**Folding observation quadcopter with a two-axis camera gimbal**

**Who and why**
- A shared equipment pool lends drones to police and rescue teams. They need day and thermal pictures within minutes of arriving.
- Each aircraft goes to a different crew every day. It gets packed in haste, landed on stones and flown by people in gloves.

**Targets**
- 1,500 aircraft a year.
- Ready to fly: 1.4 kg at most. It also lifts a 75 g accessory on its back.
- 30 minutes of cruising flight on one battery.
- Battery under 100 Wh, so that crews can take it on passenger aircraft.
- Folded, with propellers and aerials on, it lies in a case well of 300 × 270 × 200 mm.
- The camera tilts at least 90° up and down from level, and rolls 30° each way.
- Flies in rain and dust, on days of up to 40 °C.

**Supplied modules it must carry**
- Camera: 35 wide, 49 high, 45 mm long, 56 g, 5 V, 2.9 W. Four M1.6 threads in its back, 24 × 38 mm apart. The plug on its lead needs a 2.8 mm opening.
- Computer: 36 × 36 × 3 mm, 7 W.
- Radio: 33 × 26.5 × 4.5 mm, 5 W.

**Care in the field**
- Battery and propellers change without tools.
- A damaged arm changes with one hand tool and no soldering, within ten minutes.
- Spares that look alike must not be flyable in the wrong place.

**Cost**
- €1,100 for parts and labour, without the three supplied modules.

**Maker**
- A small aircraft builder with its own assembly, electronics and test benches. Suppliers nearby do machining, sheet metal, casting, composites, printing, plastics, rubber and springs, and the usual catalogues are open to it.

## Design

## What thirty minutes asks of the rotors

I plan for 1.25 kg, or 1.325 kg with the accessory. That is 3.25 N of thrust per rotor in hover. Ideal hover power is inversely proportional to propeller diameter: at 1.25 kg, four 220 mm propellers need 70 W and four of 150 mm need 103 W. I take 220 mm. The rotors stand 300 mm apart across and 244 mm fore and aft, which leaves 24 mm between front and rear discs and room for the camera between the front two.

With real losses and electronics I expect 135 W in cruise and 155 W in hover. Six 18650 cells hold 6 × 3.6 V × 3.1 Ah = 67 Wh and weigh 282 g. Pouch cells would give more current than I need and weigh more for the same energy. Eight cells would reach 89 Wh, but their pack is 165 mm long, and between gimbal and tapered tail there are about 150 mm. For the model I stay with six in series, so hover draws only 7 A; the check at the end calls for five larger ones.

## Camera in the nose, battery under the belly

The tilting head sweeps a circle 72 mm across. Slung under the belly, it would need legs taller than that. In the nose, between two prongs, it lets the aircraft stand on short corner posts with its belly 6 mm off the ground. The battery's centre then lies 27 mm behind the rotors' centre, to balance the camera. It slides up into a tunnel in the hull, and two sprung latches hold it.

## Arms that fold down

Each arm is 78 mm from hinge to rotor axis. Swung level along the flanks, front and rear pods would end within 3 mm of the same spot, so one pair would have to sit lower. I hinge the arms on level axes instead and fold them 172°, down and under the belly. Folded size is about 260 × 240 × 175 mm.

This direction also suits the loads. Thrust presses the arm's end face on the root, 15 mm above the pin, so no latch carries it. A sprung detent holds the arm open: 140 N × 3.75 mm × tan(45° + 10.3° of friction) = 0.76 N m to release. On the 23° ramps, locking takes 0.34 N m. A blow from above of about 10 N at the rotor therefore folds the arm and doesn't break it.

The hard case is landing with one pod on a stone. I take 100 N, eight times the aircraft's weight. It makes 7.8 N m at the hinge, 520 N at the stop and 260 N in each lug. Bending reaches about 50 MPa where a lug is 1.9 mm thick, and the pin presses with about 65 MPa where the detent's keyway leaves 1.1 mm. Glass-filled nylon breaks at about 100 MPa. These sums leave out notches, the shells' weld and the root's tongue on its one screw, which are to be worked out before a drop test.

## Moulded arms for the cost aim

Carbon tubes in milled joints would be lighter, but 6,000 hand-bonded arms a year work against the cost aim. I mould the arms in PA6-GF30 as two welded shells with 1.3 mm walls. One upper shell and one pair of root shells serve all four corners. Only the lower shell is handed, because the motors lean 2° about their arms. That lean adds about 0.02 N m of yaw per rotor in hover.

The hull is also PA6-GF30, and the cover PC-ABS. Hull, cover and arms all part at one level seam, so the hull, the cover and the upper arm shell need no slides. Battery halves are flame-retardant PC-ABS. Hinge pins, the arms' coding pins, shafts, motor bases and bells are turned, and the small toothed detent parts are metal injection moulded.

## Rotor drive

I estimate 0.05 N m per rotor in hover. A bought 2407 stator and magnet set at 750 rpm/V gives 0.0127 N m/A: 0.11 N m at 9 A and 0.19 N m at 15 A. Continuous torque is thus twice what hover needs, and peak thrust is about 12 N. Two 684 bearings sit 11.5 mm apart in a turned aluminium base. Thrust pulls a circlip against the lower one.

## Propellers that fold, twist off and can't be swapped

At 14,000 rpm a 4 g blade with its centre 48 mm out pulls about 400 N. The hub is therefore a fork, and each rivet is held on both sides of the blade. Three hooks under the hub enter a ring on the motor, a quarter turn locks them, and a spring lifts them into pockets. Motor torque drives them onto their stops. The hooks' ends slant by hand, so a propeller enters only a motor that turns its way.

## Steadying the picture

Geared servos would add backlash, so both gimbal axes are direct drive, with 0.018 N m continuous and 0.03 N m peak. The camera's centre lies 1.7 mm from the pitch axis, which costs 0.001 N m. Even 100 g standing 5 mm off either axis needs only 0.005 N m. In a 10 g landing the roll motor's two bearings, 5.2 mm apart, take about 100 N each. The gimbal hangs on four hollow silicone dampers, tuned to an estimated 22 Hz, in cups that leave 0.9 mm round each bulb to limit the sway.

## Leads through moving joints

The camera's lead runs through both hollow gimbal shafts, whose lining, 3.0 mm wide, narrows to about 2.9 mm when pressed in, for the 2.8 mm plug. The motor leads loop under each hinge in a braid and end in a three-pole plug at the root. Gimbal and camera have their own 5 V converter and resettable fuses, so a short in the gimbal's leads leaves the aircraft under control.

## Twelve watts in a wet, dusty hull

Computer and radio share one finned heat sink. Air enters at the nose through a foam filter in a drained gutter, runs along the fins into a fan, and leaves at the tail. At an estimated 0.4 l/s, 12 W warms it by 26 K. The boards are varnished, and the aerials have O-rings.

## Assembly and service

Motors go onto the lower arm shells, which are then closed and hinged to their roots. Each root's two shells shut in its plug and its coding pin. The hull takes dampers, drive board, main board and duct, then the finished gimbal and the filter. The cover closes it with eight screws from below. Arms, propellers and battery go on last, and come off first: an arm by one M2.5 screw and its plug.

## Check against the brief

Four changes called for below, the larger cells, the second cell monitor, the reamed shaft lining and the longer corner posts, aren't in the model that follows yet, and all hold up its release.

- **1,500 a year:** not shown. Moulding, turning and bought sets suit six aircraft a working day, but the hours of assembly are to be worked out.
- **Mass, 1.4 kg:** met by estimate, at 1.25 kg. With the larger cells called for below it comes to about 1.34 kg, only 4 % under the limit and so not shown until it is weighed.
- **75 g accessory:** met; hover torque rises by 6 %, to about half the continuous rating. Tape can let go over people, so the accessory is screwed to the cover, by four M2 threads 36 × 18 mm apart. The air duct leaves only 3 to 4 mm under the back there, so the threads stand in pads that rise 1 to 2 mm over it, level with each other and closed below against rain. The back climbs toward the nose, so an accessory's flat base may reach only about 7 mm ahead of the front threads.
- **30 minutes:** missed. 67 Wh / 135 W is 29.8 minutes to empty, and about 27 with a tenth kept for landing. Hover lasts about 23. Five 21700 cells of 5 Ah, which must give 30 A like the present ones, must replace the six: with 70 g more in cells, some 15 g more in pack and hull, and about 149 W, 90 Wh × 0.9 / 149 W is 33 minutes, to be confirmed in flight. Pack and hull grow about 5 mm wider and, as the arms' sockets lie close above, 3 mm downward on longer corner posts; peak thrust is to be tested with the pack nearly empty, at 5 × 3 V = 15 V.
- **Under 100 Wh:** met, 67 Wh, and 90 Wh with the larger cells. For passenger aircraft the pack must also pass the UN 38.3 tests.
- **Case well:** met, about 260 × 240 × 175 mm, and about 180 mm high with the larger cells.
- **Camera movement:** met, 120° each way in pitch and 35° in roll. The head clears the front propellers by about 5 mm, to be tested with flexing blades. On the ground, pitch and roll combined can bring a corner of the head to the floor, so the flight controller holds it level until take-off and again for landing.
- **Supplied modules:** all three have their seats. The camera's plug has only about 0.1 mm to spare, which tolerances can use up, so the shafts' lining must be reamed to 3.0 mm once it is in.
- **Rain, dust, 40 °C:** to be tested. The hull's seam is a lap without a gasket; if it leaks, it needs one. At 40 °C the cooling air leaves at about 66 °C: the modules' temperatures, and the cells' against the 60 °C at which the aircraft lands itself, are to be worked out.
- **Landing on stones:** not shown. Those over 6 mm meet the battery, and over 10 mm the level camera head; the corner posts must grow as far as the folded arms allow.
- **Battery and propellers without tools:** met, by two latches and a quarter turn; their grip in gloves is to be tried.
- **Arm change:** one driver and no soldering, met; the ten minutes are to be tested.
- **No mix-ups:** met. A wrong propeller won't enter. A wrong arm would enter its socket and plug in, and only its screw, which finds no thread, would give it away. So a pin in each root's unused screw hole stands 1.3 mm out under the root's tongue, and the hull has room for it on that side only. On the other side a rail stops a wrong arm 9 mm short of its seat, and the plug's poles meet only over the last 5 mm.
- **Cost:** not costed; quotes and labour must be added up against the €1,100 before release. Shared arm shells, moulding and bought motor sets serve it.

Two more trade-offs: the blades' edges are 0.88 mm thick so that the mould fills, which costs some efficiency, and the battery has no second protection circuit, because its board has no room for one. That can't stay, since one failed part could then let a cell overcharge and burn: the pack needs a second cell monitor with its own fuse, which acts on overcharge only and so can't cut the power in flight. The larger board for it fits only the wider pack of the new cells, and its layout there is to be checked.

design.py (build123d, millimetres) builds the pieces and their assembly, and ends with product, the parts list, where each made piece names the folder of its shop programs. Its other words: bodies: what moves as one, the first standing still; joins: how the copies of a body hold; joints: a tree, each at 0 in the pose drawn; stops: copies that meet at the end of a range; followers: pushed along until they touch; springs: their two ends; cables: drawn only; order: each copy with the way it comes from, and how far; show: about six seconds of the product at work; yearly: how many are made in a year; spec: the ratings, loads, sizes and flows of such a product; drives: what moves each axis; tools: tool points with their payload; balances: it walks, flies, swims or balances. Part 1 of 4:

FILE: design.py
"""X: the aircraft's left, y: its tail, z: up."""
import functools
import math

from build123d import *


# ---- Skeleton ----
ROTOR_X, ROTOR_Y = 150, 122
ARM_ANGLE, ARM_LENGTH = 33, 78  # hinge to rotor axis
HINGE_X = ROTOR_X - ARM_LENGTH * math.cos(math.radians(ARM_ANGLE))
HINGE_Y = ROTOR_Y - ARM_LENGTH * math.sin(math.radians(ARM_ANGLE))
HINGE_Z, FOLD = 19, 172
SEAM = 34  # where all upper and lower shells meet
GIMBAL_Z, PITCH_Y, ROLL, PITCH = 38, -117, 35, 120
CANT, PROP_ANGLES = 2, (51.5, -49.5, 52, -47)  # the motors lean about their arms, to help in yaw
CORNERS = ["front left", "rear left", "rear right", "front right"]
HANDS = [1, -1, 1, -1]  # 1: clockwise from above
ARM_TURNS = [-ARM_ANGLE, ARM_ANGLE, 180 - ARM_ANGLE, 180 + ARM_ANGLE]
ARMS = [Pos(sx * HINGE_X, sy * HINGE_Y) * Rot(0, 0, a) for (sx, sy), a in zip(((1, -1), (1, 1), (-1, 1), (-1, -1)), ARM_TURNS)]
SEATS = {hand: Pos(ARM_LENGTH, 0, SEAM) * Rot(-hand * CANT, 0, 0) * Pos(0, 0, -SEAM) for hand in (1, -1)}
MOTORS = [arm * SEATS[hand] for arm, hand in zip(ARMS, HANDS)]
ROTORS = [m * Rot(0, 0, a - turn) for m, a, turn in zip(MOTORS, PROP_ANGLES, ARM_TURNS)]

# ---- Fuselage ----
WALL, ARM_WALL, DRAFT, SHUT_OFF = 1.6, 1.3, 1, 4  # where the halves of a mould shut on each other, they lean by SHUT_OFF
NOSE_Y, PRONG_X, PRONG_Y = -69, 54.5, -122
TAIL, TAIL_R = [(58.5, 78), (0, 117)], 11  # corner and tip of the V, and the tip's rounding
# y, half width at the seam, knee x and z, crease x and z, crown z
COVER_ROWS = [(NOSE_Y, 56, 55, 46, 31, 53.3, 58.4), (-60, 55, 53.5, 46.5, 32, 53.7, 58.9), (-40, 52.3, 50, 47.3, 34, 53.8, 58.3),
              (-20, 49.8, 47.5, 47.3, 35.5, 53.3, 57.5), (0, 49.5, 47.3, 47, 37.5, 52.4, 56.7), (24, 50, 48, 46.8, 41.5, 51, 55.5),
              (50, 53.5, 52, 46.5, 46.5, 49.6, 54), (76, 58.5, 57.5, 46.5, 52, 48.3, 52.2), (120, 59, 58, 42, 52, 43.6, 48.3)]
# y, outer rim x, knee x and z, crest x and z, inner knee x, inner rim x
PRONG_ROWS = [(PRONG_Y, 61.8, 60.3, 42, PRONG_X, 42, 48.7, 47.2), (-104, 61.6, 60.4, 45, 53.6, 45.2, 47.8, 46.5), (-91, 60.3, 59.2, 46, 50.7, 46.8, 45.6, 44.3),
              (-82, 58, 57, 46, 46.5, 48.1, 41.7, 40.3), (-77, 57.1, 56.1, 46, 42.5, 49.5, 37.5, 36.3), (-73, 56.5, 55.5, 46, 37.5, 51.1, 32, 31),
              (*COVER_ROWS[0][:6], 25.5, 24.5)]
PRONG_BOTTOM, SKIRT_Y, SKIRT_X, SKIRT_Z, SKIRT_KNEE = 28, -36, 45.3, 6, 26
SKIRT_ROWS = [(NOSE_Y, SKIRT_X), (-24, SKIRT_X), (-10, 42.7), (14, 42.5), (62, SKIRT_X), (COVER_ROWS[-1][0], SKIRT_X)]  # y, half width at the lower edge
BAY_X, BAY_Z = 35.4, 28.3  # the battery's tunnel
FLOOR = BAY_Z + WALL
FRONT_PANEL = [(25, -63), (32, -18), (14.5, -6)]
REAR_PANEL = [(15.5, 50), (40, 39.5), (47, 75.5), (0, 107.5)]
ANTENNAS = [(17, -39.5, 54.6), (-17, 80, 50.4)]  # x, y, seat
ANTENNA_LENGTH, ANTENNA_SEAL, SEAL_GROOVE = 83.5, (8, 1), 0.8  # an O-ring in each foot keeps the rain out
MOUNTS, MOUNT_Z, MOUNT_D, MOUNT_FLOOR = [(sx * 18, y) for y in (0, 18) for sx in (1, -1)], 57, 6.4, 52.8  # an accessory's pads: they rise over the back, as the air duct lies close under it
LIGHT_Y, LIGHT_Z = (13, 22.6), (11, 45)
FLAP_Y, FLAP_Z, PORT_Y, PORT_Z = (-22, 10.5), (30, 45), (-19.5, 8.5), (30, 43.6)
FLAP_LIP, FLAP_PULL, FLAP_SWING = 0.8, 7, 120  # the flap comes out on its tether, and swings down
TETHER, TETHER_D, TETHER_HOLE = (-17, 31.4), (1.8, 3.2), 2  # y and z; stem and barb
FEET = [(sx * 41.7, y) for y in (-28, 80) for sx in (1, -1)]
FOOT, FOOT_SEAT = (5, 8), 3
CASE_SCREWS = [(sx * x, y, z) for x, y, z in ((52.5, -99, 35.5), (25, -52.5, 45), (31, 76, 41.5)) for sx in (1, -1)]  # z: where the bosses meet
DAMPERS = [(sx * x, y) for x, y in ((PRONG_X, PRONG_Y), (28.5, -64.5)) for sx in (1, -1)]
DAMPER_NECK, DAMPER_PAD, DAMPER_BULB, DAMPER_WALL = 6.4, (27.9, 30), 8.6, 1  # hollow: the gimbal sways at about 22 Hz, a quarter of the rotors' rate
MID_SCREWS, MID_SEAT = [(sx * 32, 22) for sx in (1, -1)], 34.6  # two more case screws go through the main board; where their heads bear
LAP, LAP_PLAY, REVEAL = (0.85, 1.5), 0.15, 0.3  # the hull's lip stands in the cover's rim: depth under the skin, height; the groove that shows along the seams
RIM = 0.5  # the least thickness of the cover's rim: where its skin leans in, the rebate and the hull's lip lean with it
RECESS_X, BULKHEAD_Y = 19.5, -51
WELL_X, SILL_Z, GRILLE, GRILLE_Z = 22.7, 37.6, [7.2 * k - 18 for k in range(6)], 51  # the wall round the gimbal's well, and the inlet's bars in it
FILTER, FILTER_Y, DRAINS = (42, 22.6, 3), BULKHEAD_Y + 1, (-7, 7)  # water-repellent open-cell foam, in a gutter that drains through the floor
FILTER_SLOTS = [(0, 1.4, 39.4), (-14.4, 3.4, 40)]  # it is pushed down over the camera's and the gimbal's leads: x, width, top
TAP_D, TAP_PILOT, TAP_CLEAR, SMALL_PILOT, SMALL_CLEAR = 2.2, 1.75, 2.4, 1.25, 1.8
CASE_CLEAR, CASE_SLOT, CASE_SOCKET, CASE_HEAD = 2.6, 3, 5.3, 5  # hull and cover shrink differently: the lip centres them, the far screws go through slots, and bosses and heads have room
BOARD_INSERT, ARM_INSERT, INSERT_BITE = (2, 3.5, 3), (2.5, 4.3, 4), 0.4  # self-tapping: inner thread, outer thread, length; their holes are moulded so much under the outer thread

# ---- Arms: u along the arm from the hinge, v across ----
# u, half width, top z, bottom z
ARM_ROWS = [(-62, 23, 46.4, 26.5), (-42, 19, 45, 26.5), (-21, 16, 43.2, 26.5), (0, 14, 41.6, 26.6), (25, 13.1, 39.8, 27.2), (50, 12.9, 38.7, 27.5), (72, 13.2, 38.2, 27.5)]
SOCKET_U, TONGUE_U, TONGUE_W, TONGUE_TOP = -21, -42, 24.4, 40
ARM_SCREW_U, ARM_SCREW_V = -31, 8
CODING_PIN, CODING_REACH, CODING_RAIL_V = (3.7, 2.6), 1.3, 5.8  # in each root's unused screw hole: head and shank; how far it stands out; the hull's rail that leaves it room
SLOT_U, SLOT_W = (13.5, 56.5), 11.8
POD_R, POD_TOP, POD_BOTTOM = 17.8, (16.3, 38.6), (15.2, 26)
POD_SCREW, POD_SCREW_Z, SHELL_SCREW = 9.5, 29.6, (59, 7.2)
SHELL_SCREW_Z, DOWELS = SEAM - 2.2, [(5, 7.5)]
SHEAR, SHEAR_STOCK, SHEAR_LEAD, FLASH_TRAP = (0.8, 1.6), 0.25, 0.5, 0.3  # the welded tongue: thickness, depth; its interference as moulded, over a plain lead-in
SLOT_EASE = 0.8
TAB_U, TAB_V, TAB_Z = (-8.6, -2.2), 12.9, 28.3
KNUCKLE_R, KNUCKLE_V, LUG_V = 6.3, 9.4, (9.6, 12.7)
PIN_D, PIN_HEAD, PIN_SEAT, PIN_THREAD, PIN_DIMPLE = 3.5, 7, 12.1, 5, 1
# The detent is greased, and its spring gives 140 N over the top: 0.76 N m to release, 0.34 N m to lock
CAM_D, CAM_FACE, CAM_KEY, FOLLOWER_T, FOLLOWER_EAR = 9, 7.2, (10.6, 4, 1.3), 3.6, (10.6, 2.4)  # key: length, width, depth; ears: across, width
TOOTH_R, TOOTH_H, TOOTH_TIP, STEEP, GENTLE = 3.75, 1, 16, 45, 23  # the ramps' mean radius; their angles hold there
TOOTH_RAISED = 0.3  # with the arm open, the teeth stand so far up their steep ramps, and press it on its stop with 0.26 N m
BUSH_D, BUSH_FLANGE, SPRING_FLOOR = 7.15, (8, 0.5), -8
FOLLOWER_BACK = CAM_FACE - TOOTH_RAISED - FOLLOWER_T
DETENT_SPRING = dict(wire=1.4, outer=7, active_coils=4, free_length=13.1, fitted_length=FOLLOWER_BACK - SPRING_FLOOR)
PLUG_W, PLUG_H, PLUG_PITCH, PLUG_U = 11.5, 5.2, 3.5, (-36, -47, -60)  # Amass MR30 three-pole pair
PLUG_COLLAR, COLLAR_U = (13.5, 1.2), (-40, -56.4)  # of the hoods over their solder ends: width, length, and where they lie
BRAID_D = 3.6  # the sleeve of the motor's leads

# ---- Motors and propellers ----
BELL_D, BELL_Z, BELL_TOP_D, BELL_BORE = 29, (39.4, 47.4, 49, 52), 21, 26.8  # ring foot, ring top, shoulder, top
BASE_D, BASE_TOP, TUBE_D, TUBE_TOP, STACK_Z, STATOR_D = 28, 38, 11, 49.5, (40, 46.6), 24
CORE_TOOTH, CORE_YOKE, CORE_MOUTH, COIL_W = 2, 1.2, 2, 3.6  # of every stator: widths of tooth, yoke, slot's mouth and coil
BEARING, PRESS, SLIP = (4, 9, 4), 0.006, 0.01  # 684: tight in its seat, a slip fit on the rotor's shaft
SHAFT_TOP_D, SHAFT_Z, COLLAR = 3, (32.4, 64.8), (5.6, 53, 53.6)
BELL_TURN = 30  # of the bell and the socket's posts against the hub, in the rotor's own sense
CAP_FLOOR, WINDOWS, WINDOW_W, WINDOW_R, WINDOW_Z, WINDOW_CORNER = 50.5, 6, 5, 9, 48.1, 1.5
LEAD_HOLE, SPRING_SEAT = (5.5, -9.5), (4.49, 1)  # the spring's end coil grips its seat, and stays when the propeller is off
RING_Z, RING_D, POST_R = (53.85, 55.5), (11.1, 18), 9
LEG_R, LEG_W, HOOK_Z, LEGS, LOCK_TURN, LOCK_PUSH = (4.2, 5.4, 6.55), 2, (53.05, 54.35), (90, 210, 330), 90, 0.95
HOOK_SLANT = 0.45  # the hooks' ends slant by hand, so that a propeller enters only its own socket
HUB_Z, HUB_SIZE, HUB_BOSS, RIVET_R, RIVET_D, ROOT_Z = (61.2, 63.6), (27, 11), 7.8, 9, 3, (58.1, 61.1)
ROOT_W, ROOT_FLARE, ROOT_END, SPINE_END = 9.4, (12.6, 11.4), 16.4, 29  # the blade's flat root: width; where it widens, and to what; its end, and that of the spine in which it runs out
BLADE_CONE = 1.4  # the blade rises outward, so that its own pull works against the thrust: 55 MPa in the root at 14,000 rpm, 35 at full torque
FORK_Z, FORK_SIZE = (56.5, 58), (26.6, 9.6)  # the hub's lower plate: each rivet bears in both
RIVET_HEAD, RIVET_SHOULDER, RIVET_SET, BLADE_FOLD = (5, 0.4), 3.5, (4.2, 0.4), 107  # a blade folds until it meets the hub's boss
RIVET_HOLLOW = (2.2, 0.8)  # semi-tubular: bore, and depth as set; only its 0.4 wall is rolled over, with about 1.2 kN, and the shank keeps its size
PROP_SPRING = dict(wire=0.5, outer=5.4, active_coils=4, free_length=11.4, fitted_length=HUB_Z[0] - COLLAR[2])
# radius, leading edge y and z, trailing edge y and z, thickness
BLADE_ROWS = [(12, 3.2, 59.55, -3.2, 59.55, 2.1), (16, 5.6, 59.7, -4.3, 58.9, 2.4), (20, 8.3, 60, -6.2, 56.8, 3), (26, 10.6, 60.8, -9.8, 53.2, 2.8),
              (31, 11.5, 61, -12.8, 50.9, 2.4), (36, 11.2, 60.9, -13.5, 50.4, 2.1), (60, 8.8, 59.6, -11.8, 52.2, 1.6), (85, 6.3, 58.3, -10, 53.7, 1.3),
              (99, 4.9, 57.6, -9, 54.5, 1.15), (105, -0.3, 57.2, -8.8, 55.6, 1), (109, -3.6, 57, -8.2, 56.4, 0.95), (110.2, -4.9, 56.9, -7.5, 56.7, 0.9)]
AEROFOIL = [(0, 0), (0.1, 0.7), (0.3, 1), (0.62, 0.62), (1, 0)]  # share of the chord, and of the thickness over that of the edges
BLADE_EDGE = 0.88  # both edges are fully round, and as thin as the mould fills

# ---- Gimbal ----
CARRIER_Z, DAMPER_CUP = (19.6, 25.5), (10.4, 21.1)
CARRIER_OUT, CARRIER_IN = [(61.3, PRONG_Y), (60.5, -105), (56, -88), (44.8, -75), (34.2, -65.8)], [(47.7, PRONG_Y), (46.5, -104), (43, -90), (37, -79), (30, -72.3)]
CARRIER_RIBS = [(53.5, -105, 10, 11.8), (49, -89, 25, 11), (40.3, -76.4, 45, 6.6), (19.4, -68.6, 28, 8.4), (19.4, -62.4, -28, 8.4)]  # x, y, turn, length
GM_LENGTH, GM_D, GM_BASE, GM_BASE_R, GM_FLANGE_R, GM_BORE = 13, 26.2, (23, 2.5), 8.8, 6, 3.4  # motor from base face to flange face; the bore passes the camera lead's plug, which needs 2.8
GM_LINER = 3  # the bore of the PTFE tube that lines each shaft and stands out over its tip
GM_BEARING, GM_RECESS, GM_EASE = (5, 9, 3), 1.5, (0.3, 1)  # MR95; shaft and bearing end short of the base's face, so that the lead bends clear of them; the bore's eased mouths
SLEEVE_D, PITCH_STOP = 3, (2.2, 7.8, 2)  # the leads' sleeves; the lug that stops the head at 124 degrees
ROLL_STOP, ROLL_LUG, PILOT = 38, (20, 14.5, 2.8), 0.8  # the lug in the roll housing: degrees wide, outer radius, length; depth of the motors' pilots
GM_TUBE_TOP, GM_STACK, GM_COIL_END, GM_STATOR_D, GM_RING, GM_RING_BORE = 9.7, (5, 9), 0.8, 21.6, (4.8, 11), 24.2
DRUM_R, DRUM_X, DRUM_FLOOR = 14.8, (25, 35), 32.6
YOKE_H, YOKE_X, DISC_Y, DISC_FLOOR = 14, 27.5, (-80, -72.6), -76.8
DISC_SEAM = (9.6, 4.6, 0.5, 0.2)  # radius, half width of its neck, width, depth
ROLL_BASE_Y, HOUSING_R, HOUSING_Y, FOOT_X, FOOT_Z = DISC_FLOOR + GM_LENGTH, 16.5, (-72, -61.4), 14.5, 13
HOUSING_SCREWS = [(9, 18), (-9, 18)]
MODULE = (35, 45, 49)
HEAD_X, HEAD_BACK, HEAD_SEAT, HEAD_FRONT, HEAD_H, CHEEK_X = -4.2, -94.4, -96.2, -141, 55.4, (15.2, DRUM_FLOOR - GM_LENGTH)
HEAD_ROWS = [(HEAD_SEAT - 0.1, 37.6, 51.6, 1.6), (-109, 37.2, 51.2, 1.9), (-128, 35.4, 48.6, 5), (-139.5, 30.4, 45, 6.5), (HEAD_FRONT, 28, 43.4, 7)]  # y, width, height, chamfer
HEAD_SWEEP = [(32.2, -23.2), (36, -17), (36, 15.4), (33.2, 19.8)]  # radius about the pitch axis, x: within it the head stays 5 from the front propellers, at any pitch and roll
BEZEL, BEZEL_Z, THERMAL, DAY = (24.6, 40.4), 37.3, (45.2, 21), (24.6, 9)  # lenses: z, diameter
MODULE_SCREWS = [(HEAD_X + sx * 12, GIMBAL_Z + sz * 19) for sx in (1, -1) for sz in (1, -1)]
SIDE_SCREWS = [(-108, GIMBAL_Z + sz * 18.5) for sz in (1, -1)]

# ---- Battery (inside ----
PACK_X, PACK_Y, PACK_Z, PACK_WALL = 35, (-37.2, 91), (6.2, 17, 28), 1.3
CELLS, CELL_D, CELL_L, CELL_PITCH, FIRST_CELL = 6, 18.4, 65, 18.6, -26
STRIP = (26, 10, 0.3)
THERMISTOR, THERMISTOR_Y = (3.6, 4.4), FIRST_CELL + (CELLS - 1) / 2 * CELL_PITCH  # its bead lies in the groove between the two middle cells
PACK_STEP, DIRECTOR = (0.7, 0.8), (0.5, 0.4)  # the lid's lip: depth under the skin, height; the energy director on it, as moulded: foot, height
BARRIER, BARRIER_Y, BARRIER_HOLE, SENSE_Z = (104, 16, 0.15), 20, 3, PACK_Z[1] + 2.5  # a sheet over the strips on each side, pierced for the leads
KEY_X, KEY_PLAY, GUIDE_YS, GUIDE_PLAY = 38.6, 0.25, (-20, 70), 0.3  # four keys in line with the latches guide the pack fore and aft, four ribs sideways; play a side
FOAM, FOAMS, FOAM_SEAT = (20, 8, 1), [(0, -24), (0, 72)], BAY_Z + 0.4  # squeezed by 30 %, they keep the pack on its hooks
LATCH_Y, LATCH_PIVOT, LEDGE_X, LEDGE_Z, LATCH_SWING, LATCH_SPRING_Z = (26, 56), (42.4, 10.4), 43, (19, 21.5), 10, 14.6
LATCH_MID = sum(LATCH_Y) / 2
LATCH_PIN, LATCH_CHEEK, LATCH_HEEL = 1.5, 2.2, PACK_Z[0] + PACK_WALL + 0.05
LATCH_SPRING = dict(wire=0.5, outer=4, active_coils=4, free_length=8, fitted_length=5.8)
POWER_Y, POWER_PLUG, POTTING = 83, (22, 7), (24, 10, 1.6)

# ---- Electronics ----
DRIVE_BOARD, DRIVE_Z, DRIVE_SCREWS = (48, -44, 90, 1.6), 31.4, [(sx * 20, y) for y in (-12, 70) for sx in (1, -1)]  # width, front, rear, thickness
MAIN_OUTLINE, MAIN_Z, MAIN_T = [(43, -44), (43, 26), (37, 30), (37, 61)], 37.4, 1.2
MAIN_SCREWS = [(sx * x, y) for x, y in ((32, -30), (29, 57)) for sx in (1, -1)]
MAIN_TOP = MAIN_Z + MAIN_T
COMPUTER, COMPUTER_AT, RADIO, RADIO_AT = (36, 36, 3), (-1, -18.5), (33, 26.5, 4.5), (-1, 13.5)
RADIO_PORTS, CAMERA_PLUG_Y = [(-33.5, 27.6), (-33.5, 33)], -41  # the antennas' U.FL sockets lie beside the hood, open from above; the camera's Hirose DF36 in front of it
SINK_BASE, SINK_AT = (5.2, 6.7), (COMPUTER_AT[0], -4)  # over the board; it squeezes a pad on each module by about 30 %
SINK_W, SINK_L, SINK_TOP, SINK_LEG, FINS, FIN_T, SINK_THREAD = 47, 58, 50.8, 4.6, 19, 0.8, 3.6
SINK_SCREWS = [(SINK_AT[0] + sx * (SINK_W - SINK_LEG) / 2, SINK_AT[1] + sy * 24) for sx in (1, -1) for sy in (1, -1)]
FAN, FAN_AT = (30, 7.5), (7.4, 42.5)
FAN_SCREWS = [(FAN_AT[0] + s * 12, FAN_AT[1] + s * 12) for s in (1, -1)]
GPS_AT, GPS_Z = (8, 81.5), 43
GPS_SCREWS, REAR_PLUGS_Y, GIMBAL_PLUG_X, FAN_LEAD = [(GPS_AT[0] + s * 16, GPS_AT[1]) for s in (1, -1)], 40, -18.5, (18.4, 26.2)
COMPASS, COMPASS_Y, COMPASS_Z = (20, 10, 1), 104, 32.6
COMPASS_SCREWS = [(sx * 7, COMPASS_Y) for sx in (1, -1)]
HOOD_X, HOOD_ROOF = (-25.9, 23.9), [(-34, 52.1), (26, 52.1), (FAN_AT[1] + FAN[0] / 2 + 1.1, 50.4)]  # the duct's front part, over heat sink and fan
DUCT_X, DUCT_Y, DUCT_WALL, DUCT_SCREWS = (-8.6, HOOD_X[1]), (HOOD_ROOF[-1][0] - 1, 98.8), 1, [MAIN_SCREWS[1], MAIN_SCREWS[2]]
DUCT_SEAL, DUCT_SEAL_Y = (DUCT_X[1] - DUCT_X[0], 3.4, 6), MAIN_OUTLINE[-1][1] - 1.8  # foam, squeezed by 27 % between the boards
DUCT_ROOF = [(60, 46.2), (68, 41.6), (75, 39.3), (95, 39.3), (DUCT_Y[1], 35.5)]  # y, z: it dips under the satellite receiver
VENT, VENTS = (3.8, 6.4), [(sum(DUCT_X) / 2 + 5 * k - 12.5, 94.6) for k in range(6)]
PHASE_X, CHANNEL_Y, PHASE_PITCH, BLADE_SLOT, STACK_Y = 21.6, 30, 8.4, (1.1, 4.4), 7
BLADES_X = [3.6 * k - 9 for k in range(6)]  # two minus, two plus, two for data: so close, their loop cancels that of the cells at the compass
PACK_BOARD, PACK_BOARD_Z, PACK_SCREWS = (64, 12.6, 1.2), 12.4, [(sx * 29.5, POWER_Y) for sx in (1, -1)]
PACK_STRAPS, PACK_TAPS, PACK_BUTTON, PACK_NTC = [(16.4, -4.8), (-15, -3.6)], (26.5, 25, 23.5, 22, 20.5), (13.4, 4.8), (-6.6, -5)  # where the leads end, about the socket
PACK_RESTS = [(-0.6, POWER_Y - 4.7), (-9, POWER_Y + 4.7), (7.2, POWER_Y + 2.6)]
GIMBAL_BOARD, GIMBAL_BOARD_Y, GIMBAL_SCREWS = (32, 26, 1), -58.4, [(sx * 13, GIMBAL_Z) for sx in (1, -1)]

SUB, BOTH = Mode.SUBTRACT, Mode.INTERSECT
ALONG_Y, ALONG_X = Rot(-90, 0, 0), Rot(0, 90, 0)  # turn a piece's z onto +y, +x
FLIP = Rot(180, 0, 0)


# ---- Plain bodies ----
def lean(depth, draft=DRAFT):
    return abs(depth) * math.tan(math.radians(draft))


def block(x0, x1, y0, y1, z0, z1):
    return Solid.make_box(abs(x1 - x0), abs(y1 - y0), abs(z1 - z0), Plane((min(x0, x1), min(y0, y1), min(z0, z1))))


def post(d, z0, z1, at=(0, 0), draft=0):
    """A round post, d across at z0, that narrows toward z1 by its draft."""
    base = Plane((at[0], at[1], z0), z_dir=(0, 0, z1 - z0))
    return Solid.make_cone(d / 2, d / 2 - lean(z1 - z0, draft), abs(z1 - z0), base) if draft else Solid.make_cylinder(d / 2, abs(z1 - z0), base)


def rod(d, start, end, draft=0):
    way = Vector(end) - Vector(start)
    return Plane(start, z_dir=way) * post(d, 0, way.length, draft=draft)


def outline(points, r=0, inset=0, z=0):
    """A polygon (counterclockwise) with its sides moved in by inset, and rounded corners."""
    corners = []
    for a, b, c in zip(points[-1:] + points[:-1], points, points[1:] + points[:1]):
        n, m = (Vector(p[1] - q[1], q[0] - p[0]).normalized() for p, q in ((a, b), (b, c)))
        corners.append(Vector(*b, z) + (n + m) * (inset / (1 + n.dot(m))))
    face = Face(Wire.make_polygon(corners))
    return (face.fillet_2d(r, face.vertices()) if r else face).outer_wire()


def prism(points, z0, z1, r=0, draft=0, inset=0):
    """A polygon carried from z0 to z1; it narrows toward z1 by its draft."""
    if not draft:
        return Solid.extrude(Face(outline(points, r, inset, z0)), (0, 0, z1 - z0))
    step = lean(z1 - z0, draft)
    return Solid.make_loft([outline(points, r, inset, z0), outline(points, r and r - step, inset + step, z1)], ruled=True)


def slab(w, length, z0, z1, at=(0, 0), r=0, draft=0):
    return prism([(at[0] + sx * w / 2, at[1] + sy * length / 2) for sx, sy in ((-1, -1), (1, -1), (1, 1), (-1, 1))], z0, z1, r, draft)


def turned(profile):
    """The solid of revolution about z of a polygon of (r, z)."""
    return Solid.revolve(Face(Wire.make_polygon([(r, 0, z) for r, z in profile])), 360, Axis.Z)


def across(points, y0, y1):
    """A polygon of (x, z) carried along y."""
    return Solid.extrude(Face(Wire.make_polygon([(x, y0, z) for x, z in points])), (0, y1 - y0, 0))


def eased(body, r, way):
    """A body with the edges of its farthest face along way rounded."""
    return body.fillet(r, body.faces().sort_by(Axis((0, 0, 0), way))[-1].edges())


def symmetric(half):
    return half + [(-x, y) for x, y in half[::-1] if x]


def pair(solid, about=Plane.YZ):
    return [solid, solid.mirror(about)]


def polar(r, angles):
    return [(r * math.cos(math.radians(a)), r * math.sin(math.radians(a))) for a in angles]


def between(a, b, count):
    return [a + (b - a) * k / (count - 1) for k in range(count)]


# ---- Sculpted bodies ----
def row_at(rows, s):
    """The row at station s, on curves that pass through the given rows and never overshoot them."""
    rates = [[(v - u) / (b[0] - a[0]) for u, v in zip(a, b)] for a, b in zip(rows, rows[1:])]
    slopes = [rates[0], *([2 * p * q / (p + q) if p * q > 0 else 0 for p, q in zip(a, b)] for a, b in zip(rates, rates[1:])), rates[-1]]
    k = min(max(sum(r[0] <= s for r in rows) - 1, 0), len(rows) - 2)
    h = rows[k + 1][0] - rows[k][0]
    t = (s - rows[k][0]) / h
    return [(1 + 2 * t) * (1 - t) ** 2 * a + t * (1 - t) ** 2 * h * p + t * t * (3 - 2 * t) * b + t * t * (t - 1) * h * q
            for a, b, p, q in zip(rows[k], rows[k + 1], slopes[k], slopes[k + 1])][1:]


def flank(y, w, kx, kz, ex, ez, wall):
    """Rim, knee and edge of a shell's side at y, moved in by wall. The rim lies past the seam, where the shell is cut off."""
    up = 1 if kz > SEAM else -1
    rim, knee, edge = Vector(w, y, SEAM), Vector(kx, y, kz), Vector(ex, y, ez)
    n, m = (Vector(-d.Z, 0, d.X).normalized() * up for d in (knee - rim, edge - knee))
    return Vector(w - wall, y, SEAM - up * (1 + wall / 2)), knee + (n + m) * (wall / (1 + n.dot(m))), edge + m * wall


def bow(rim, knee, edge):
    return Edge.make_bezier(rim, rim + (knee - rim) * 0.8, edge + (knee - edge) * 0.8, edge)


def other(p):
    return Vector(-p.X, p.Y, p.Z)


def section(y, w, kx, kz, ex, ez, crown, wall):
    """A shell's whole section at y: two flanks and a crown, or a flat bottom."""
    rim, knee, edge = flank(y, w, kx, kz, ex, ez, wall)
    if crown:
        handle = edge + (edge - knee).normalized() * (0.15 * ex)
        top = Edge.make_bezier(edge, handle, (0, y, (16 * (crown - wall) - 2 * edge.Z - 8 * handle.Z) / 6), other(handle), other(edge))
    else:
        if kz > ez:  # under a sloping flank too, the floor is a whole wall thick
            edge += (knee - edge) * ((ez + wall - edge.Z) / (knee.Z - edge.Z))
        top = Edge.make_line(edge, other(edge))
    return Wire([bow(rim, knee, edge), top, bow(other(edge), other(knee), other(rim)), Edge.make_line(other(rim), rim)])


def side_row(y, up):
    if up > 0:
        return row_at(COVER_ROWS, y)
    w, t = row_at(COVER_ROWS, y)[0], min((y - NOSE_Y) / (SKIRT_Y - NOSE_Y), 1)
    mix = lambda a, b: a + (b - a) * t
    return [w, w - 0.7, mix(PRONG_BOTTOM, SKIRT_KNEE), mix(COVER_ROWS[0][1] - 4.5, row_at(SKIRT_ROWS, y)[0]), mix(PRONG_BOTTOM, SKIRT_Z), None]


def prong(up, wall):
    """The left nose prong, above or below the seam, with its round tip."""
    sides = []
    for y in between(PRONG_Y, NOSE_Y, 15):
        w, kx, kz, ex, ez, ix, iw = row_at(PRONG_ROWS, y)
        if up < 0:
            kx, kz, ex, ez, ix = w - 0.7, PRONG_BOTTOM, w - 4.5 - 2.8 * (y - NOSE_Y) / (PRONG_Y - NOSE_Y), PRONG_BOTTOM, iw + 0.7
        rim, knee, edge = flank(y, w, kx, kz, ex, ez, wall)
        inner = wall * math.hypot(1, row_at(PRONG_ROWS, y + 1)[-1] - iw)
        sides.append((rim, knee, edge, Vector(ix + inner, y, edge.Z), Vector(iw + inner, y, rim.Z)))
    rim, knee, edge = sides[0][:3]
    sides[0] = (rim, knee, edge, *(other(p) + Vector(2 * PRONG_X, 0) for p in (knee, rim)))
    foot = Vector(PRONG_X, PRONG_Y, rim.Z)
    tip = Solid.revolve(Face(Wire([bow(rim, knee, edge), Edge.make_line(edge, foot), Edge.make_line(foot, rim)])), 180, Axis(foot, (0, 0, -1)))
    return Solid.make_loft([Wire([bow(*s[:3]), bow(*s[2:]), Edge.make_line(s[4], s[0])]) for s in sides]).fuse(tip)


def arm_body(u0, u1, up, wall):
    """The arm's skin along x from u0 to u1, above or below the seam."""
    wires = []
    for u in between(u0, u1, 7):
        w, top, bottom = row_at(ARM_ROWS, u)
        wires.append(section(u, *((w, w - 0.8, top - 0.5, w - 4.6, top - 0.25, top) if up > 0 else (w, w - 1.3, bottom, w - 4.5, bottom, None)), wall))
    return Solid.make_loft([wire.rotate(Axis.Z, -90) for wire in wires])


def end_cut(u, way, up, draft=0.7):
    """All that lies beyond an end face at u, which leans back from the seam by its draft."""
    far = SEAM - HINGE_Z
    return across([(u + way * lean(far, draft), SEAM - up * far), (u - way * lean(30, draft), SEAM + up * 30), (u + way * 30, SEAM + up * 30), (u + way * 30, SEAM - up * far)], -40, 40)


def beyond_seam(up, more=0):
    return block(-250, 250, -250, 250, SEAM + up * more, SEAM - up * 60)


def at_seam(body, z0, z1):
    """A body's outline at the seam, carried from z0 to z1."""
    (face,) = body.intersect(Face.make_rect(600, 600, Plane.XY.offset(SEAM))).faces()
    return Solid.extrude(Pos(0, 0, z0 - SEAM) * face, (0, 0, z1 - z0))


@functools.cache
def fuselage(up, wall):
    runs = [between(NOSE_Y, COVER_ROWS[-1][0], 17)] if up > 0 else [between(NOSE_Y, SKIRT_Y, 4), between(SKIRT_Y, COVER_ROWS[-1][0], 14)]
    first, *rest = [Solid.make_loft([section(y, *side_row(y, up), wall) for y in run]) for run in runs]
    (x, y), (_, tip) = TAIL
    plan = [(x + 30, -150), (x + 30, y - 30 * (tip - y) / x), (0, tip)]
    slope = 11 if up > 0 else 2
    return (first.fuse(*rest) if rest else first) & prism(symmetric(plan), SEAM - up * 4, SEAM + up * 40, TAIL_R - wall + lean(4, slope), slope, wall - lean(4, slope))


def tunnel(wall):
    """The battery's tunnel, with the corners of its roof rounded."""
    with BuildPart() as p:
        add(slab(2 * (BAY_X + wall), 200, BAY_Z + wall, 0, (0, NOSE_Y + 102.5 - wall), draft=-0.8))
        fillet(p.edges().group_by(Axis.Z)[-1].filter_by(Axis.Y), WALL / 2 + wall)
    return p.part


def latch_pockets(wall):
    """The ways of the battery's keys, and outside them the openings for its latches."""
    length = LATCH_Y[1] - LATCH_Y[0] + 2 * (KEY_PLAY - lean(BAY_Z - LATCH_HEEL, 0.6) + wall)
    opening = slab(30, length + 1.1, LEDGE_Z[0] + wall * 1.55, 0, (KEY_X + 16 - wall, LATCH_MID), draft=-0.6)
    if not wall:  # the ledge that carries the battery runs into its end walls with a radius
        opening = opening.fillet(WALL / 2, opening.edges().group_by(Axis.Z)[-1].filter_by(Axis.X))
    return [slab(2 * (LEDGE_X + wall), length, BAY_Z + wall, 0, (0, LATCH_MID), draft=-0.6), *pair(opening)]


def shoulder(up, wall):
    return arm_body(ARM_ROWS[0][0] + wall, SOCKET_U + 1, up, wall)


def wall_corners(room, up):
    """Where a shell's walls meet inside it: round the tail, and along the floors of the hull's skirts."""
    edges = room.edges().filter_by(lambda e: all((v.Z - SEAM) * up > 0 for v in e.vertices()))
    return [e for e in edges if e.center().Y > TAIL[0][1] or (e.center().Z < LEDGE_Z[0] and abs((e % 0.5).Y) > 0.1)]


@functools.cache
def airframe(up, wall=0, open_ends=False, corner=0):
    """Fuselage, prongs and shoulders above (1) or below (-1) the seam, moved in by wall; corner rounds them where two walls meet."""
    end = shoulder(up, wall) if open_ends else shoulder(up, wall).cut(end_cut(SOCKET_U, 1, up))
    whole = fuselage(up, wall).fuse(*pair(prong(up, wall))).fuse(*[arm * end for arm in ARMS])
    if up < 0:
        whole = whole.cut(tunnel(wall))
    if corner:
        whole = whole.fillet(corner, wall_corners(whole, up))
    return whole if up > 0 else whole.cut(*latch_pockets(wall))


def side_skin(y0, y1, outer, inner):
    """The fuselage's left side from y0 to y1, between two depths under the skin."""
    def wire(y):
        loops = []
        for wall in (outer, inner):
            (rim, *top), (_, *low) = (flank(y, *side_row(y, up)[:5], wall) for up in (1, -1))
            seam = Vector(rim.X - 0.1, y, SEAM)
            loops.append((bow(seam, *top), bow(seam, *low), top[1], low[1]))
        (a, b, p, q), (c, d, r, s) = loops
        return Wire([a, Edge.make_line(p, r), c, d, Edge.make_line(s, q), b])
    return Solid.make_loft([wire(y) for y in between(y0, y1, 4)])


def side_window(ys, zs, inset=0):
    """An opening through the left side that narrows, for draft, from the seam to both its ends."""
    low, high = (lean(SEAM - z) for z in zs)
    shape = [(ys[0] + low, zs[0]), (ys[1] - low, zs[0]), (ys[1], SEAM), (ys[1] - high, zs[1]), (ys[0] + high, zs[1]), (ys[0], SEAM)]
    return Plane.YZ * prism(shape, 39, 52, 1.5 - inset, inset=inset)


# ---- Fuselage pieces ----
def arch():
    """The opening round the roll drum."""
    points = [(22, NOSE_Y - 3, SEAM - 3), (21.5, NOSE_Y - 3, 45), (0, NOSE_Y - 3, 56), (-21.5, NOSE_Y - 3, 45), (-22, NOSE_Y - 3, SEAM - 3)]
    edges = [Edge.make_line(*points[:2]), Edge.make_three_point_arc(*points[1:4]), Edge.make_line(*points[3:]), Edge.make_line(points[4], points[0])]
    return Solid.extrude(Face(Wire(edges)), (0, 6, 0))


def cover_notches():
    return [*pair(side_window(LIGHT_Y, LIGHT_Z)), side_window(PORT_Y, PORT_Z)]


def cover_rebate():
    return at_seam(airframe(-1, LAP[0] - LAP_PLAY, True), SEAM - 1, SEAM + LAP[1]) & airframe(1, RIM, True)


def hull_lip():
    return at_seam(airframe(-1, LAP[0]), SEAM, SEAM + LAP[1]) & airframe(1, RIM + LAP_PLAY, True)


def well_sides(z0, z1, front):
    """The side walls of the gimbal's well, from the nose to the bosses beside the inlet."""
    back = CASE_SCREWS[2][1]
    return pair(slab(1, back - front, z0, z1, (WELL_X, (back + front) / 2), draft=-0.6))


def under_well_roof(edge):
    """The edges along which the brow and the walls of the gimbal's well meet the cover's roof."""
    x, y, z = edge.center()
    return edge.length > 7 and abs(x) < WELL_X + 1 and NOSE_Y + 1 < y < FILTER_Y + 0.5 and z < COVER_ROWS[1][-1] - WALL + 0.3 and all(v.Z > GRILLE_Z + 1 for v in edge.vertices())


def make_top_cover():
    with BuildPart() as p:
        add(airframe(1))
        add([post(MOUNT_D, 54, MOUNT_Z, at, DRAFT) for at in MOUNTS])
        # seams of the two antenna panels
        for half in (FRONT_PANEL, REAR_PANEL):
            add(prism(symmetric(half), 45, 65, 2).cut(prism(symmetric(half), 45, 65, 1.5, inset=0.5), fuselage(1, 0.3)), mode=SUB)
        # the shell is hollowed round bosses for the case screws, the antennas and the satellite receiver, and ribs that bear on the arms' tongues and their sockets
        inside = [post(4.4, z - 0.8, 60, (x, y), -0.6) for x, y, z in CASE_SCREWS]
        inside += [post(4.4, MAIN_TOP, 60, at, -0.6) for at in MID_SCREWS]
        # the upper part of the wall round the gimbal's well
        joint, jamb = CASE_SCREWS[2][2] + 0.1, GRILLE[-1] + 1.1
        inside += [*well_sides(joint, 60, NOSE_Y + 1), slab(2 * WELL_X, 1.2, GRILLE_Z + 0.1, 60, (0, BULKHEAD_Y + 0.2), draft=-0.6)]
        inside += pair(slab(WELL_X + 1.4 - jamb, 1.2, joint, 60, ((WELL_X + 1.4 + jamb) / 2, BULKHEAD_Y + 0.1), draft=-0.6))
        inside += [post(17.4, z - WALL, 60, (x, y), -DRAFT) for x, y, z in ANTENNAS]
        inside += [post(4.2, GPS_Z, 60, at, -0.6) for at in GPS_SCREWS]
        inside += [post(MOUNT_D, MOUNT_FLOOR, 60, at, -0.6) for at in MOUNTS]
        inside += [arm * slab(14, 1, TONGUE_TOP + 0.1, 60, (SOCKET_U - 10.5, v), draft=-0.6) for arm in ARMS for v in (-6, 6)]
        inside += [arm * slab(1, 6, SEAM + PLUG_H / 2 + 0.1, 60, (PLUG_U[1] - 4, 0), draft=-0.6) for arm in ARMS]
        add(airframe(1, WALL, True, WALL / 2).cut(*inside), mode=SUB)
        brow = Solid.extrude(Face(section(NOSE_Y - 2, *side_row(NOSE_Y, 1), WALL / 2)), (0, 5, 0))
        add((brow & slab(61.4, 2.2, SEAM - 1, 60, (0, NOSE_Y + 0.5), draft=0.7)).cut(arch()))
        add(cover_rebate().cut(*inside[:2]), mode=SUB)
        fillet(p.edges().filter_by(under_well_roof), 0.6)
        add([post(15, z, 65, (x, y), -2) for x, y, z in ANTENNAS], mode=SUB)
        add([post(6.6, z + 1, z - 3, (x, y)) for x, y, z in ANTENNAS], mode=SUB)
        add([post(TAP_PILOT, z - 1, z + 6.2, (x, y)) for x, y, z in CASE_SCREWS], mode=SUB)
        add([post(TAP_PILOT, MAIN_TOP - 1, MAIN_TOP + 10.5, at) for at in MID_SCREWS], mode=SUB)
        blind = [post(BOARD_INSERT[1] - INSERT_BITE, MOUNT_Z + 1, MOUNT_Z - BOARD_INSERT[2] - 0.3, at) for at in MOUNTS]  # against rain
        add([*blind, *[post(SMALL_PILOT, GPS_Z - 1, GPS_Z + 4.8, at) for at in GPS_SCREWS]], mode=SUB)
        add([*cover_notches(), beyond_seam(1, REVEAL)], mode=SUB)
    return p.part


def latch_windows():
    return pair(slab(3, 17, LEDGE_Z[1], SEAM + 2, (LEDGE_X + 1.4, LATCH_MID), draft=-SHUT_OFF))

def hull_counterbores(more=0):
    """Where the heads of the case screws and the arm screws lie."""
    return ([post(CASE_HEAD + 2 * more, z - 2.3 + more, 20, (x, y), -0.6) for x, y, z in CASE_SCREWS] + [post(CASE_HEAD + 2 * more, MID_SEAT + more, 20, at, -0.6) for at in MID_SCREWS]
            + [arm * post(5.2 + 2 * more, FLOOR - 1.6 + more, 24, (ARM_SCREW_U, hand * ARM_SCREW_V), -DRAFT) for arm, hand in zip(ARMS, HANDS)])


def damper_seats():
    """A hole for each damper's neck, with room for its bulb below and its flange above."""
    under, over = DAMPER_PAD
    return [s for at in DAMPERS for s in (post(DAMPER_NECK, under, over, at), post(DAMPER_BULB + 0.2, over, SEAM + 2, at, -DRAFT), post(DAMPER_CUP[0], under, 24, at, -DRAFT))]


def hull_moulding():
    with BuildPart() as p:
        add(airframe(-1))
        add([slab(7, 11, SKIRT_Z + 1, FOOT_SEAT - 1, at, 1.5, DRAFT) for at in FEET])
        add(beyond_seam(-1), mode=SUB)
        add(hull_lip().cut(side_window(PORT_Y, PORT_Z, -FLAP_LIP)))
        # the shell is hollowed round the arms' sockets: rails and a screw pad under each tongue, a guide beside it, a cradle that holds the plug by its collar
        socket = [slab(12, 1, SEAM - PLUG_H / 2, 0, (PLUG_U[2] + 6, 0), draft=-0.5)]
        notch = slab(PLUG_COLLAR[1] + 0.2, 30, SEAM - 2.1, SEAM + 2, (COLLAR_U[1], 0))
        socket += [slab(10, 1.2, SEAM + 1.2, 0, (COLLAR_U[1] - 1.3, s * (PLUG_W / 2 + 0.75)), draft=-0.5).cut(notch) for s in (1, -1)]
        ribs = [arm * s for arm in ARMS for s in socket]
        # one rail leaves room for the arm's coding pin; the other stops that of a wrong arm
        ribs += [arm * slab(16, 1, FLOOR, 0, (SOCKET_U - 10, v), draft=-0.5) for arm, hand in zip(ARMS, HANDS) for v in (hand * ARM_SCREW_V, -hand * CODING_RAIL_V)]
        ribs += [arm * post(8, FLOOR, 20, (ARM_SCREW_U, hand * ARM_SCREW_V), -DRAFT) for arm, hand in zip(ARMS, HANDS)]
        ribs += [arm * slab(12, 1, SEAM - 0.2, 0, (SOCKET_U - 13, -hand * (TONGUE_W / 2 + 0.7)), draft=-0.5) for arm, hand in zip(ARMS, HANDS)]
        add(airframe(-1, WALL, True, WALL / 2).cut(*ribs), mode=SUB)
        # bosses for the cover, the boards and the dampers
        bosses = [post(7.2, z, FLOOR - 1, (x, y), -0.6) for x, y, z in CASE_SCREWS] + [post(7.2, MAIN_Z, FLOOR - 1, at, -0.6) for at in MID_SCREWS]
        bosses += [post(d, z, FLOOR - 1, at, -DRAFT) for spots, d, z in ((DRIVE_SCREWS, 7, DRIVE_Z), (MAIN_SCREWS, 4.6, MAIN_Z), (COMPASS_SCREWS, 3.6, COMPASS_Z)) for at in spots]
        bosses += [post(DAMPER_NECK + 3.6, *DAMPER_PAD, at) for at in DAMPERS]
        dam = slab(DUCT_X[1] - DUCT_X[0], 1, DRIVE_Z - 0.1, FLOOR - 1, (sum(DUCT_X) / 2, DRIVE_BOARD[2] - 0.6), draft=-DRAFT)  # shuts the duct under the drive board
        add([*bosses, dam])
        # the recess for the roll housing, and the air inlet's grille behind it
        add(slab(2 * RECESS_X, 30, 20, 40, (0, BULKHEAD_Y - 16.5), 3), mode=SUB)
        add([slab(1.6, 1.5, GRILLE_Z, FLOOR - 1, (x, BULKHEAD_Y), draft=-0.6) for x in GRILLE])
        # the air gets in through the filter only: sill, jambs and side walls shut the well, and the filter's gutter drains
        joint, gutter = CASE_SCREWS[2][2], FILTER_Y + FILTER[2]
        add(slab(2 * WELL_X, 1.3, SILL_Z, FLOOR - 1, (0, BULKHEAD_Y + 0.25), draft=-0.6))
        add(pair(slab(WELL_X - GRILLE[-1], 1.2, joint, FLOOR - 1, ((WELL_X + GRILLE[-1]) / 2, BULKHEAD_Y + 0.15), draft=-0.6)))
        corners = slab(3.6, 2, SEAM + LAP[1] - 0.1, FLOOR - 1, (WELL_X + 1.2, NOSE_Y + 1.2), draft=-0.6), slab(3.4, 0.6, FLOOR - 1, SEAM, (WELL_X + 1.2, NOSE_Y + 0.28), draft=-0.6)
        add([*well_sides(joint, FLOOR - 1, NOSE_Y + 2), *[both for corner in corners for both in pair(corner)]])
        add([slab(FILTER[0] + 2.4, 1, SEAM, FLOOR - 1, (0, gutter + 0.6), draft=-DRAFT), *pair(slab(1, FILTER[2] + 1.4, SEAM - 0.2, FLOOR - 1, (FILTER[0] / 2 + 0.65, gutter - FILTER[2] / 2), draft=-0.6))])
        drains = [slab(4, 1.6, BAY_Z - 1, FLOOR + 0.5, (x, gutter - FILTER[2] / 2), 0.6) for x in DRAINS]
        add([*drains, *hull_counterbores(), *[post(CASE_SOCKET, z - 0.8, z + 1, (x, y)) for x, y, z in CASE_SCREWS]], mode=SUB)
        with BuildSketch(Plane.XY.offset(FLOOR)):
            with Locations(*MID_SCREWS, *[(x, y) for x, y, _ in CASE_SCREWS[2:4]]):
                Circle(CASE_CLEAR / 2)
            for x, y, _ in CASE_SCREWS[:2] + CASE_SCREWS[4:]:  # the slots in the prongs and the tail point at the middle
                with Locations((x, y)):
                    SlotOverall(CASE_SLOT, CASE_CLEAR, rotation=math.degrees(math.atan2(y, x)))
        extrude(amount=GRILLE_Z - FLOOR, mode=SUB)
        holes = [arm * post(2.7, 25, 32, (ARM_SCREW_U, hand * ARM_SCREW_V)) for arm, hand in zip(ARMS, HANDS)]
        holes += [post(TAP_PILOT, MAIN_Z + 1, MAIN_Z - 6.2, at) for at in MAIN_SCREWS]
        holes += [post(BOARD_INSERT[1] - INSERT_BITE, DRIVE_Z + 1, BAY_Z - 1, at) for at in DRIVE_SCREWS]
        holes += [post(SMALL_PILOT, COMPASS_Z + 1, BAY_Z - 1, at) for at in COMPASS_SCREWS]
        add([*holes, *damper_seats()], mode=SUB)
        # exhaust vents and the opening for the battery's plug
        with BuildSketch(Plane.XY.offset(BAY_Z - 1)):
            with Locations(*VENTS):
                RectangleRounded(*VENT, 0.6)
            with Locations((0, POWER_Y)):
                RectangleRounded(POWER_PLUG[0] + 1, POWER_PLUG[1] + 1, 1)
        extrude(amount=WALL + 1.5, mode=SUB)
        pockets = [slab(FOOT[0] - 1.4, FOOT[1] - 1.4, FOOT_SEAT + WALL, SKIRT_Z + 2, at, 0.8, -DRAFT) for at in FEET]
        pockets += [slab(FOOT[0] + 0.1, FOOT[1] + 0.1, FOOT_SEAT, 0, at, 1) for at in FEET]
        add([*pockets, *latch_windows(), *pair(side_window(LIGHT_Y, LIGHT_Z))], mode=SUB)
        # four ribs centre the battery before its blades meet, the ledges have a lead-in, and two foam pads lie in the roof
        face = PACK_X + GUIDE_PLAY
        guide = [(face - lean(BAY_Z - PACK_Z[1], 0.6), BAY_Z + 0.3), (face, PACK_Z[1]), (BAY_X + 0.35, PACK_Z[1] - 7), (BAY_X + 0.7, PACK_Z[1] - 7), (BAY_X + 0.7, BAY_Z + 0.3)]
        add([rib for y in GUIDE_YS for rib in pair(across(guide, y - 0.7, y + 0.7))])
        lead_in = across([(LEDGE_X - 0.1, LEDGE_Z[0] + 1.1), (LEDGE_X - 0.1, LEDGE_Z[0] - 0.1), (LEDGE_X + 1.1, LEDGE_Z[0] - 0.1)], LATCH_MID - 9, LATCH_MID + 9)
        add([*pair(lead_in), *[slab(FOAM[0] + 0.4, FOAM[1] + 0.4, BAY_Z - 1, FOAM_SEAT, at, 1) for at in FOAMS]], mode=SUB)
    return p.part


def make_hull():
    with BuildPart() as p:
        add(hull_moulding())
        add(rod(TETHER_HOLE, (44, *TETHER), (54, *TETHER)), mode=SUB)
    return p.part


def filter_outline():
    (w, h, _), foot = FILTER, []
    for x, width, top in sorted(FILTER_SLOTS):
        foot += [(x - width / 2, -h / 2), (x - width / 2, top - FLOOR - h / 2), (x + width / 2, top - FLOOR - h / 2), (x + width / 2, -h / 2)]
    return [(-w / 2, -h / 2), *foot, (w / 2, -h / 2), (w / 2, h / 2), (-w / 2, h / 2)]


def make_inlet_filter():
    with BuildPart() as p:
        add(prism(filter_outline(), 0, FILTER[2], 0.5))
    return p.part


def make_light_left():
    """The lens fills the notches of both shells; its flange lies behind their walls."""
    with BuildPart() as p:
        add(side_skin(LIGHT_Y[0] - 1, LIGHT_Y[1] + 1, 0, WALL + 0.95))
        add(side_window(LIGHT_Y, LIGHT_Z, 0.1), mode=BOTH)
        add(side_skin(LIGHT_Y[0] - 2, LIGHT_Y[1] + 0.4, WALL + 0.25, WALL + 1.45) & block(0, 60, 0, 40, LIGHT_Z[0] - 1, LIGHT_Z[1] - 1.5))
    return p.part


def make_light_right():
    with BuildPart() as p:
        add(make_light_left())
        mirror(about=Plane.YZ, mode=Mode.REPLACE)
    return p.part


def make_flap():
    (y0, y1), (z0, z1) = FLAP_Y, FLAP_Z
    shape = [(y0 + 1.5, z0 - 6), (y0 + 8, z0 - 6), (y0 + 9, z0), (y1, z0), (y1, z1), (y0, z1), (y0, SEAM + 2), (y0 + 1.5, z0 + 2)]
    with BuildPart() as p:
        add(side_skin(y0 - 1, y1 + 1, -1.2, -0.25))
        add(Plane.YZ * prism(shape, 30, 60, 1.8), mode=BOTH)
        # the plug in the port, with a lip all round that snaps behind the wall, and the barbed tether
        port = lambda more: Plane.YZ * slab(PORT_Y[1] - PORT_Y[0] + 2 * more, PORT_Z[1] - SEAM + 2 * more, 30, 60, (sum(PORT_Y) / 2, (PORT_Z[1] + SEAM) / 2), 1.5 + more)
        add(side_skin(y0, y1, -0.6, WALL + 0.7) & port(-0.2))
        add(side_skin(y0, y1, WALL + 0.25, WALL + 1.45) & port(FLAP_LIP))
        (stem, barb), skin = (d / 2 for d in TETHER_D), side_row(TETHER[0], -1)[0]
        catch = skin - WALL - FLAP_PULL - 0.3
        add(Pos(0, *TETHER) * ALONG_X * turned([(0, skin + 0.4), (stem, skin + 0.4), (stem, catch), (barb, catch), (barb, catch - 0.5), (0.6, catch - 3), (0, catch - 3)]))
    return p.part


def make_foot():
    with BuildPart() as p:
        with BuildSketch():
            RectangleRounded(*FOOT, 1)
        extrude(amount=FOOT_SEAT)
    return p.part


def make_antenna():
    with BuildPart() as p:
        with BuildSketch(Plane.XZ):
            with BuildLine():
                Polyline((0, ANTENNA_LENGTH), (0, -6), (3.175, -6), (3.175, 0), (3.9, 0), (3.9, SEAL_GROOVE), (5.3, SEAL_GROOVE), (5.3, 0), (6.6, 0), (6.6, 2.6), (5.1, 5), (5, 42))
                ThreePointArc((5, 42), (4.3, 63), (2.9, ANTENNA_LENGTH - 1))
                Polyline((2.9, ANTENNA_LENGTH - 1), (2, ANTENNA_LENGTH), (0, ANTENNA_LENGTH))
            make_face()
        revolve(axis=Axis.Z)
    return p.part


def make_antenna_seal():
    with BuildPart() as p:
        Torus(sum(ANTENNA_SEAL) / 2, ANTENNA_SEAL[1] / 2)
    return p.part


def make_antenna_nut():
    with BuildPart() as p:  # 1/4-36, as on an SMA bulkhead
        with BuildSketch():
            RegularPolygon(4, 6, major_radius=False)
            Circle(3.175, mode=SUB)
        extrude(amount=-2)
    return p.part


# ---- Arm pieces ----
def root_body(up, wall=0, open_ends=False):
    """The root piece with its tongue, above or below the seam."""
    outer = arm_body(SOCKET_U - 1 if not wall else SOCKET_U + 0.2 + wall, 2, up, wall)
    if not wall:
        outer = outer.cut(end_cut(SOCKET_U + 0.15, -1, up))
    if not open_ends:
        outer = outer.cut(end_cut(0 if up > 0 else -0.2, 1, 1))
    tongue = slab(SOCKET_U + 6 - TONGUE_U - 2 * wall, TONGUE_W - 2 * wall, SEAM - up * (1 + wall), (TONGUE_TOP - wall if up > 0 else FLOOR + wall), ((SOCKET_U + 6 + TONGUE_U) / 2, 0), 2.6 - wall, DRAFT)
    return outer.fuse(tongue)


def plug_room():
    """The plug's way through the tongue's end."""
    return [block(TONGUE_U - 1, TONGUE_U + 4.5, -PLUG_W / 2 - 0.05, PLUG_W / 2 + 0.05, SEAM - PLUG_H / 2 - 0.05, SEAM + PLUG_H / 2 + 0.05)]


def collar_rib(up):
    """The plug's collar is shut in between the tongue's end and this rib."""
    return slab(1, TONGUE_W - ARM_WALL, SEAM, TONGUE_TOP - 0.5 if up > 0 else FLOOR + 0.5, (COLLAR_U[0] + PLUG_COLLAR[1] / 2 + 0.6, 0), draft=-0.6)


def tab_windows():
    return pair(block(TAB_U[0] + 1.4, TAB_U[1] - 1.4, TAB_V - 0.05, 20, TAB_Z + 1.3, TAB_Z + 3), Plane.XZ)


def root_groove():
    """The seam's groove along both sides, before and behind the clip tabs."""
    strip = block(SOCKET_U - 0.1, 1, -20, 20, SEAM - 1, SEAM + REVEAL)
    return strip.cut(at_seam(arm_body(SOCKET_U - 1, 2, 1, 0.45), SEAM - 2, SEAM + 1), block(TAB_U[0] - 0.1, TAB_U[1] + 0.1, -30, 30, 0, 60))


def make_root_top():
    with BuildPart() as p:
        add(root_body(1))
        add([root_body(1, ARM_WALL, True), beyond_seam(1), root_groove()], mode=SUB)
        add(slab(1.6, 40, SEAM, 45, (-0.85, 0), draft=0.7) & root_body(1, ARM_WALL / 2, True))  # the face that stops the arm
        add([collar_rib(1), *[post(7.4, SEAM, TONGUE_TOP - 0.5, (ARM_SCREW_U, s * ARM_SCREW_V), -DRAFT) for s in (1, -1)]])
        add([post(ARM_INSERT[1] - INSERT_BITE, SEAM - 1, SEAM + ARM_INSERT[2] + 1, (ARM_SCREW_U, s * ARM_SCREW_V)) for s in (1, -1)], mode=SUB)
        add(pair(slab(TAB_U[1] - TAB_U[0], 1.4, SEAM, 45, (sum(TAB_U) / 2, TAB_V + 0.7), draft=-0.6) & root_body(1, ARM_WALL / 2, True), Plane.XZ))
        add(pair(slab(TAB_U[1] - TAB_U[0], 1.1, SEAM, TAB_Z, (sum(TAB_U) / 2, TAB_V + 0.55), draft=0.6), Plane.XZ))
        add([*tab_windows(), *plug_room()], mode=SUB)
    return p.part


def eared(play, z0, z1, draft=0):
    """The follower's outline: a disc with two ears."""
    over, width = FOLLOWER_EAR
    return post(CAM_D + play, z0, z1, draft=draft).fuse(slab(width + 0.7 * play, 20, z0, z1, draft=draft) & post(over + play, z0, z1, draft=draft))


def knuckle_bore():
    """Room for the detent's cam, follower and spring, and the bearing of the bush."""
    step, end = FOLLOWER_BACK - TOOTH_H, KNUCKLE_V + 0.01
    return [Pos(0, 0, HINGE_Z) * ALONG_Y * s for s in (eared(0.3, end, step, 0.55), post(BUSH_D + 0.4, step, SPRING_FLOOR, draft=0.55), post(BUSH_D + 0.2, SPRING_FLOOR, -end))]


def tab_recesses():
    return pair(block(TAB_U[0] - 0.15, TAB_U[1] + 0.15, TAB_V - 0.1, 20, TAB_Z - 0.2, SEAM + 1), Plane.XZ)


def make_root_bottom():
    r = KNUCKLE_R
    with BuildPart() as p:
        add(root_body(-1))
        add(rod(2 * r, (0, -KNUCKLE_V, HINGE_Z), (0, KNUCKLE_V, HINGE_Z)))
        add(across([(-r + 0.02, HINGE_Z), (1, HINGE_Z), (1, 27), (-r - 0.15, 27)], -KNUCKLE_V, KNUCKLE_V).cut(end_cut(-0.2, 1, 1)))
        for s in (1, -1):  # gussets
            add(across([(-14, 27), (-5, HINGE_Z - 3), (-3, 27)], s * (KNUCKLE_V - 1.8), s * KNUCKLE_V) & slab(60, 4, 27.5, 10, (0, s * (KNUCKLE_V + 0.3)), draft=DRAFT))
        add([root_body(-1, ARM_WALL, True), beyond_seam(-1)], mode=SUB)
        add(slab(2, 40, SEAM, 26.8, (-0.7, 0), draft=-0.7) & root_body(-1, ARM_WALL / 2))
        add(pair(slab(TAB_U[1] - TAB_U[0] + 2.6, 1.6, SEAM, 28.2, (sum(TAB_U) / 2 - 0.2, TAB_V - 0.6), draft=-0.6) & root_body(-1, ARM_WALL / 2), Plane.XZ))
        add([collar_rib(-1), *[post(6, SEAM, FLOOR + 0.5, (ARM_SCREW_U, s * ARM_SCREW_V), -DRAFT) for s in (1, -1)]])
        add([post(2.7, SEAM + 1, FLOOR - 1, (ARM_SCREW_U, s * ARM_SCREW_V)) for s in (1, -1)], mode=SUB)
        add([*knuckle_bore(), *tab_recesses(), *plug_room()], mode=SUB)
        barb = Plane.YZ * prism([(TAB_V - 0.3, TAB_Z + 1.35), (TAB_V + 0.55, TAB_Z + 1.35), (TAB_V + 0.55, TAB_Z + 1.8), (TAB_V - 0.3, TAB_Z + 3.1)], TAB_U[0] + 1.55, TAB_U[1] - 1.55)
        add(pair(barb, Plane.XZ))
        add(slab(BRAID_D + 0.8, 5.4, 25.5, 29, (-r - 2.4, 0), 1), mode=SUB)  # the motor's leads go out here
    return p.part


def make_coding_pin():
    """Its head is shut in between the root's shells, and its shank stands out under the tongue."""
    (head, shank), top, low = CODING_PIN, ARM_INSERT[2] + 0.9, FLOOR - SEAM - CODING_REACH
    with BuildPart() as p:
        add(turned([(0, low), (shank / 2 - 0.3, low), (shank / 2, low + 0.3), (shank / 2, 0), (head / 2, 0), (head / 2, top), (0, top)]))
    return p.part
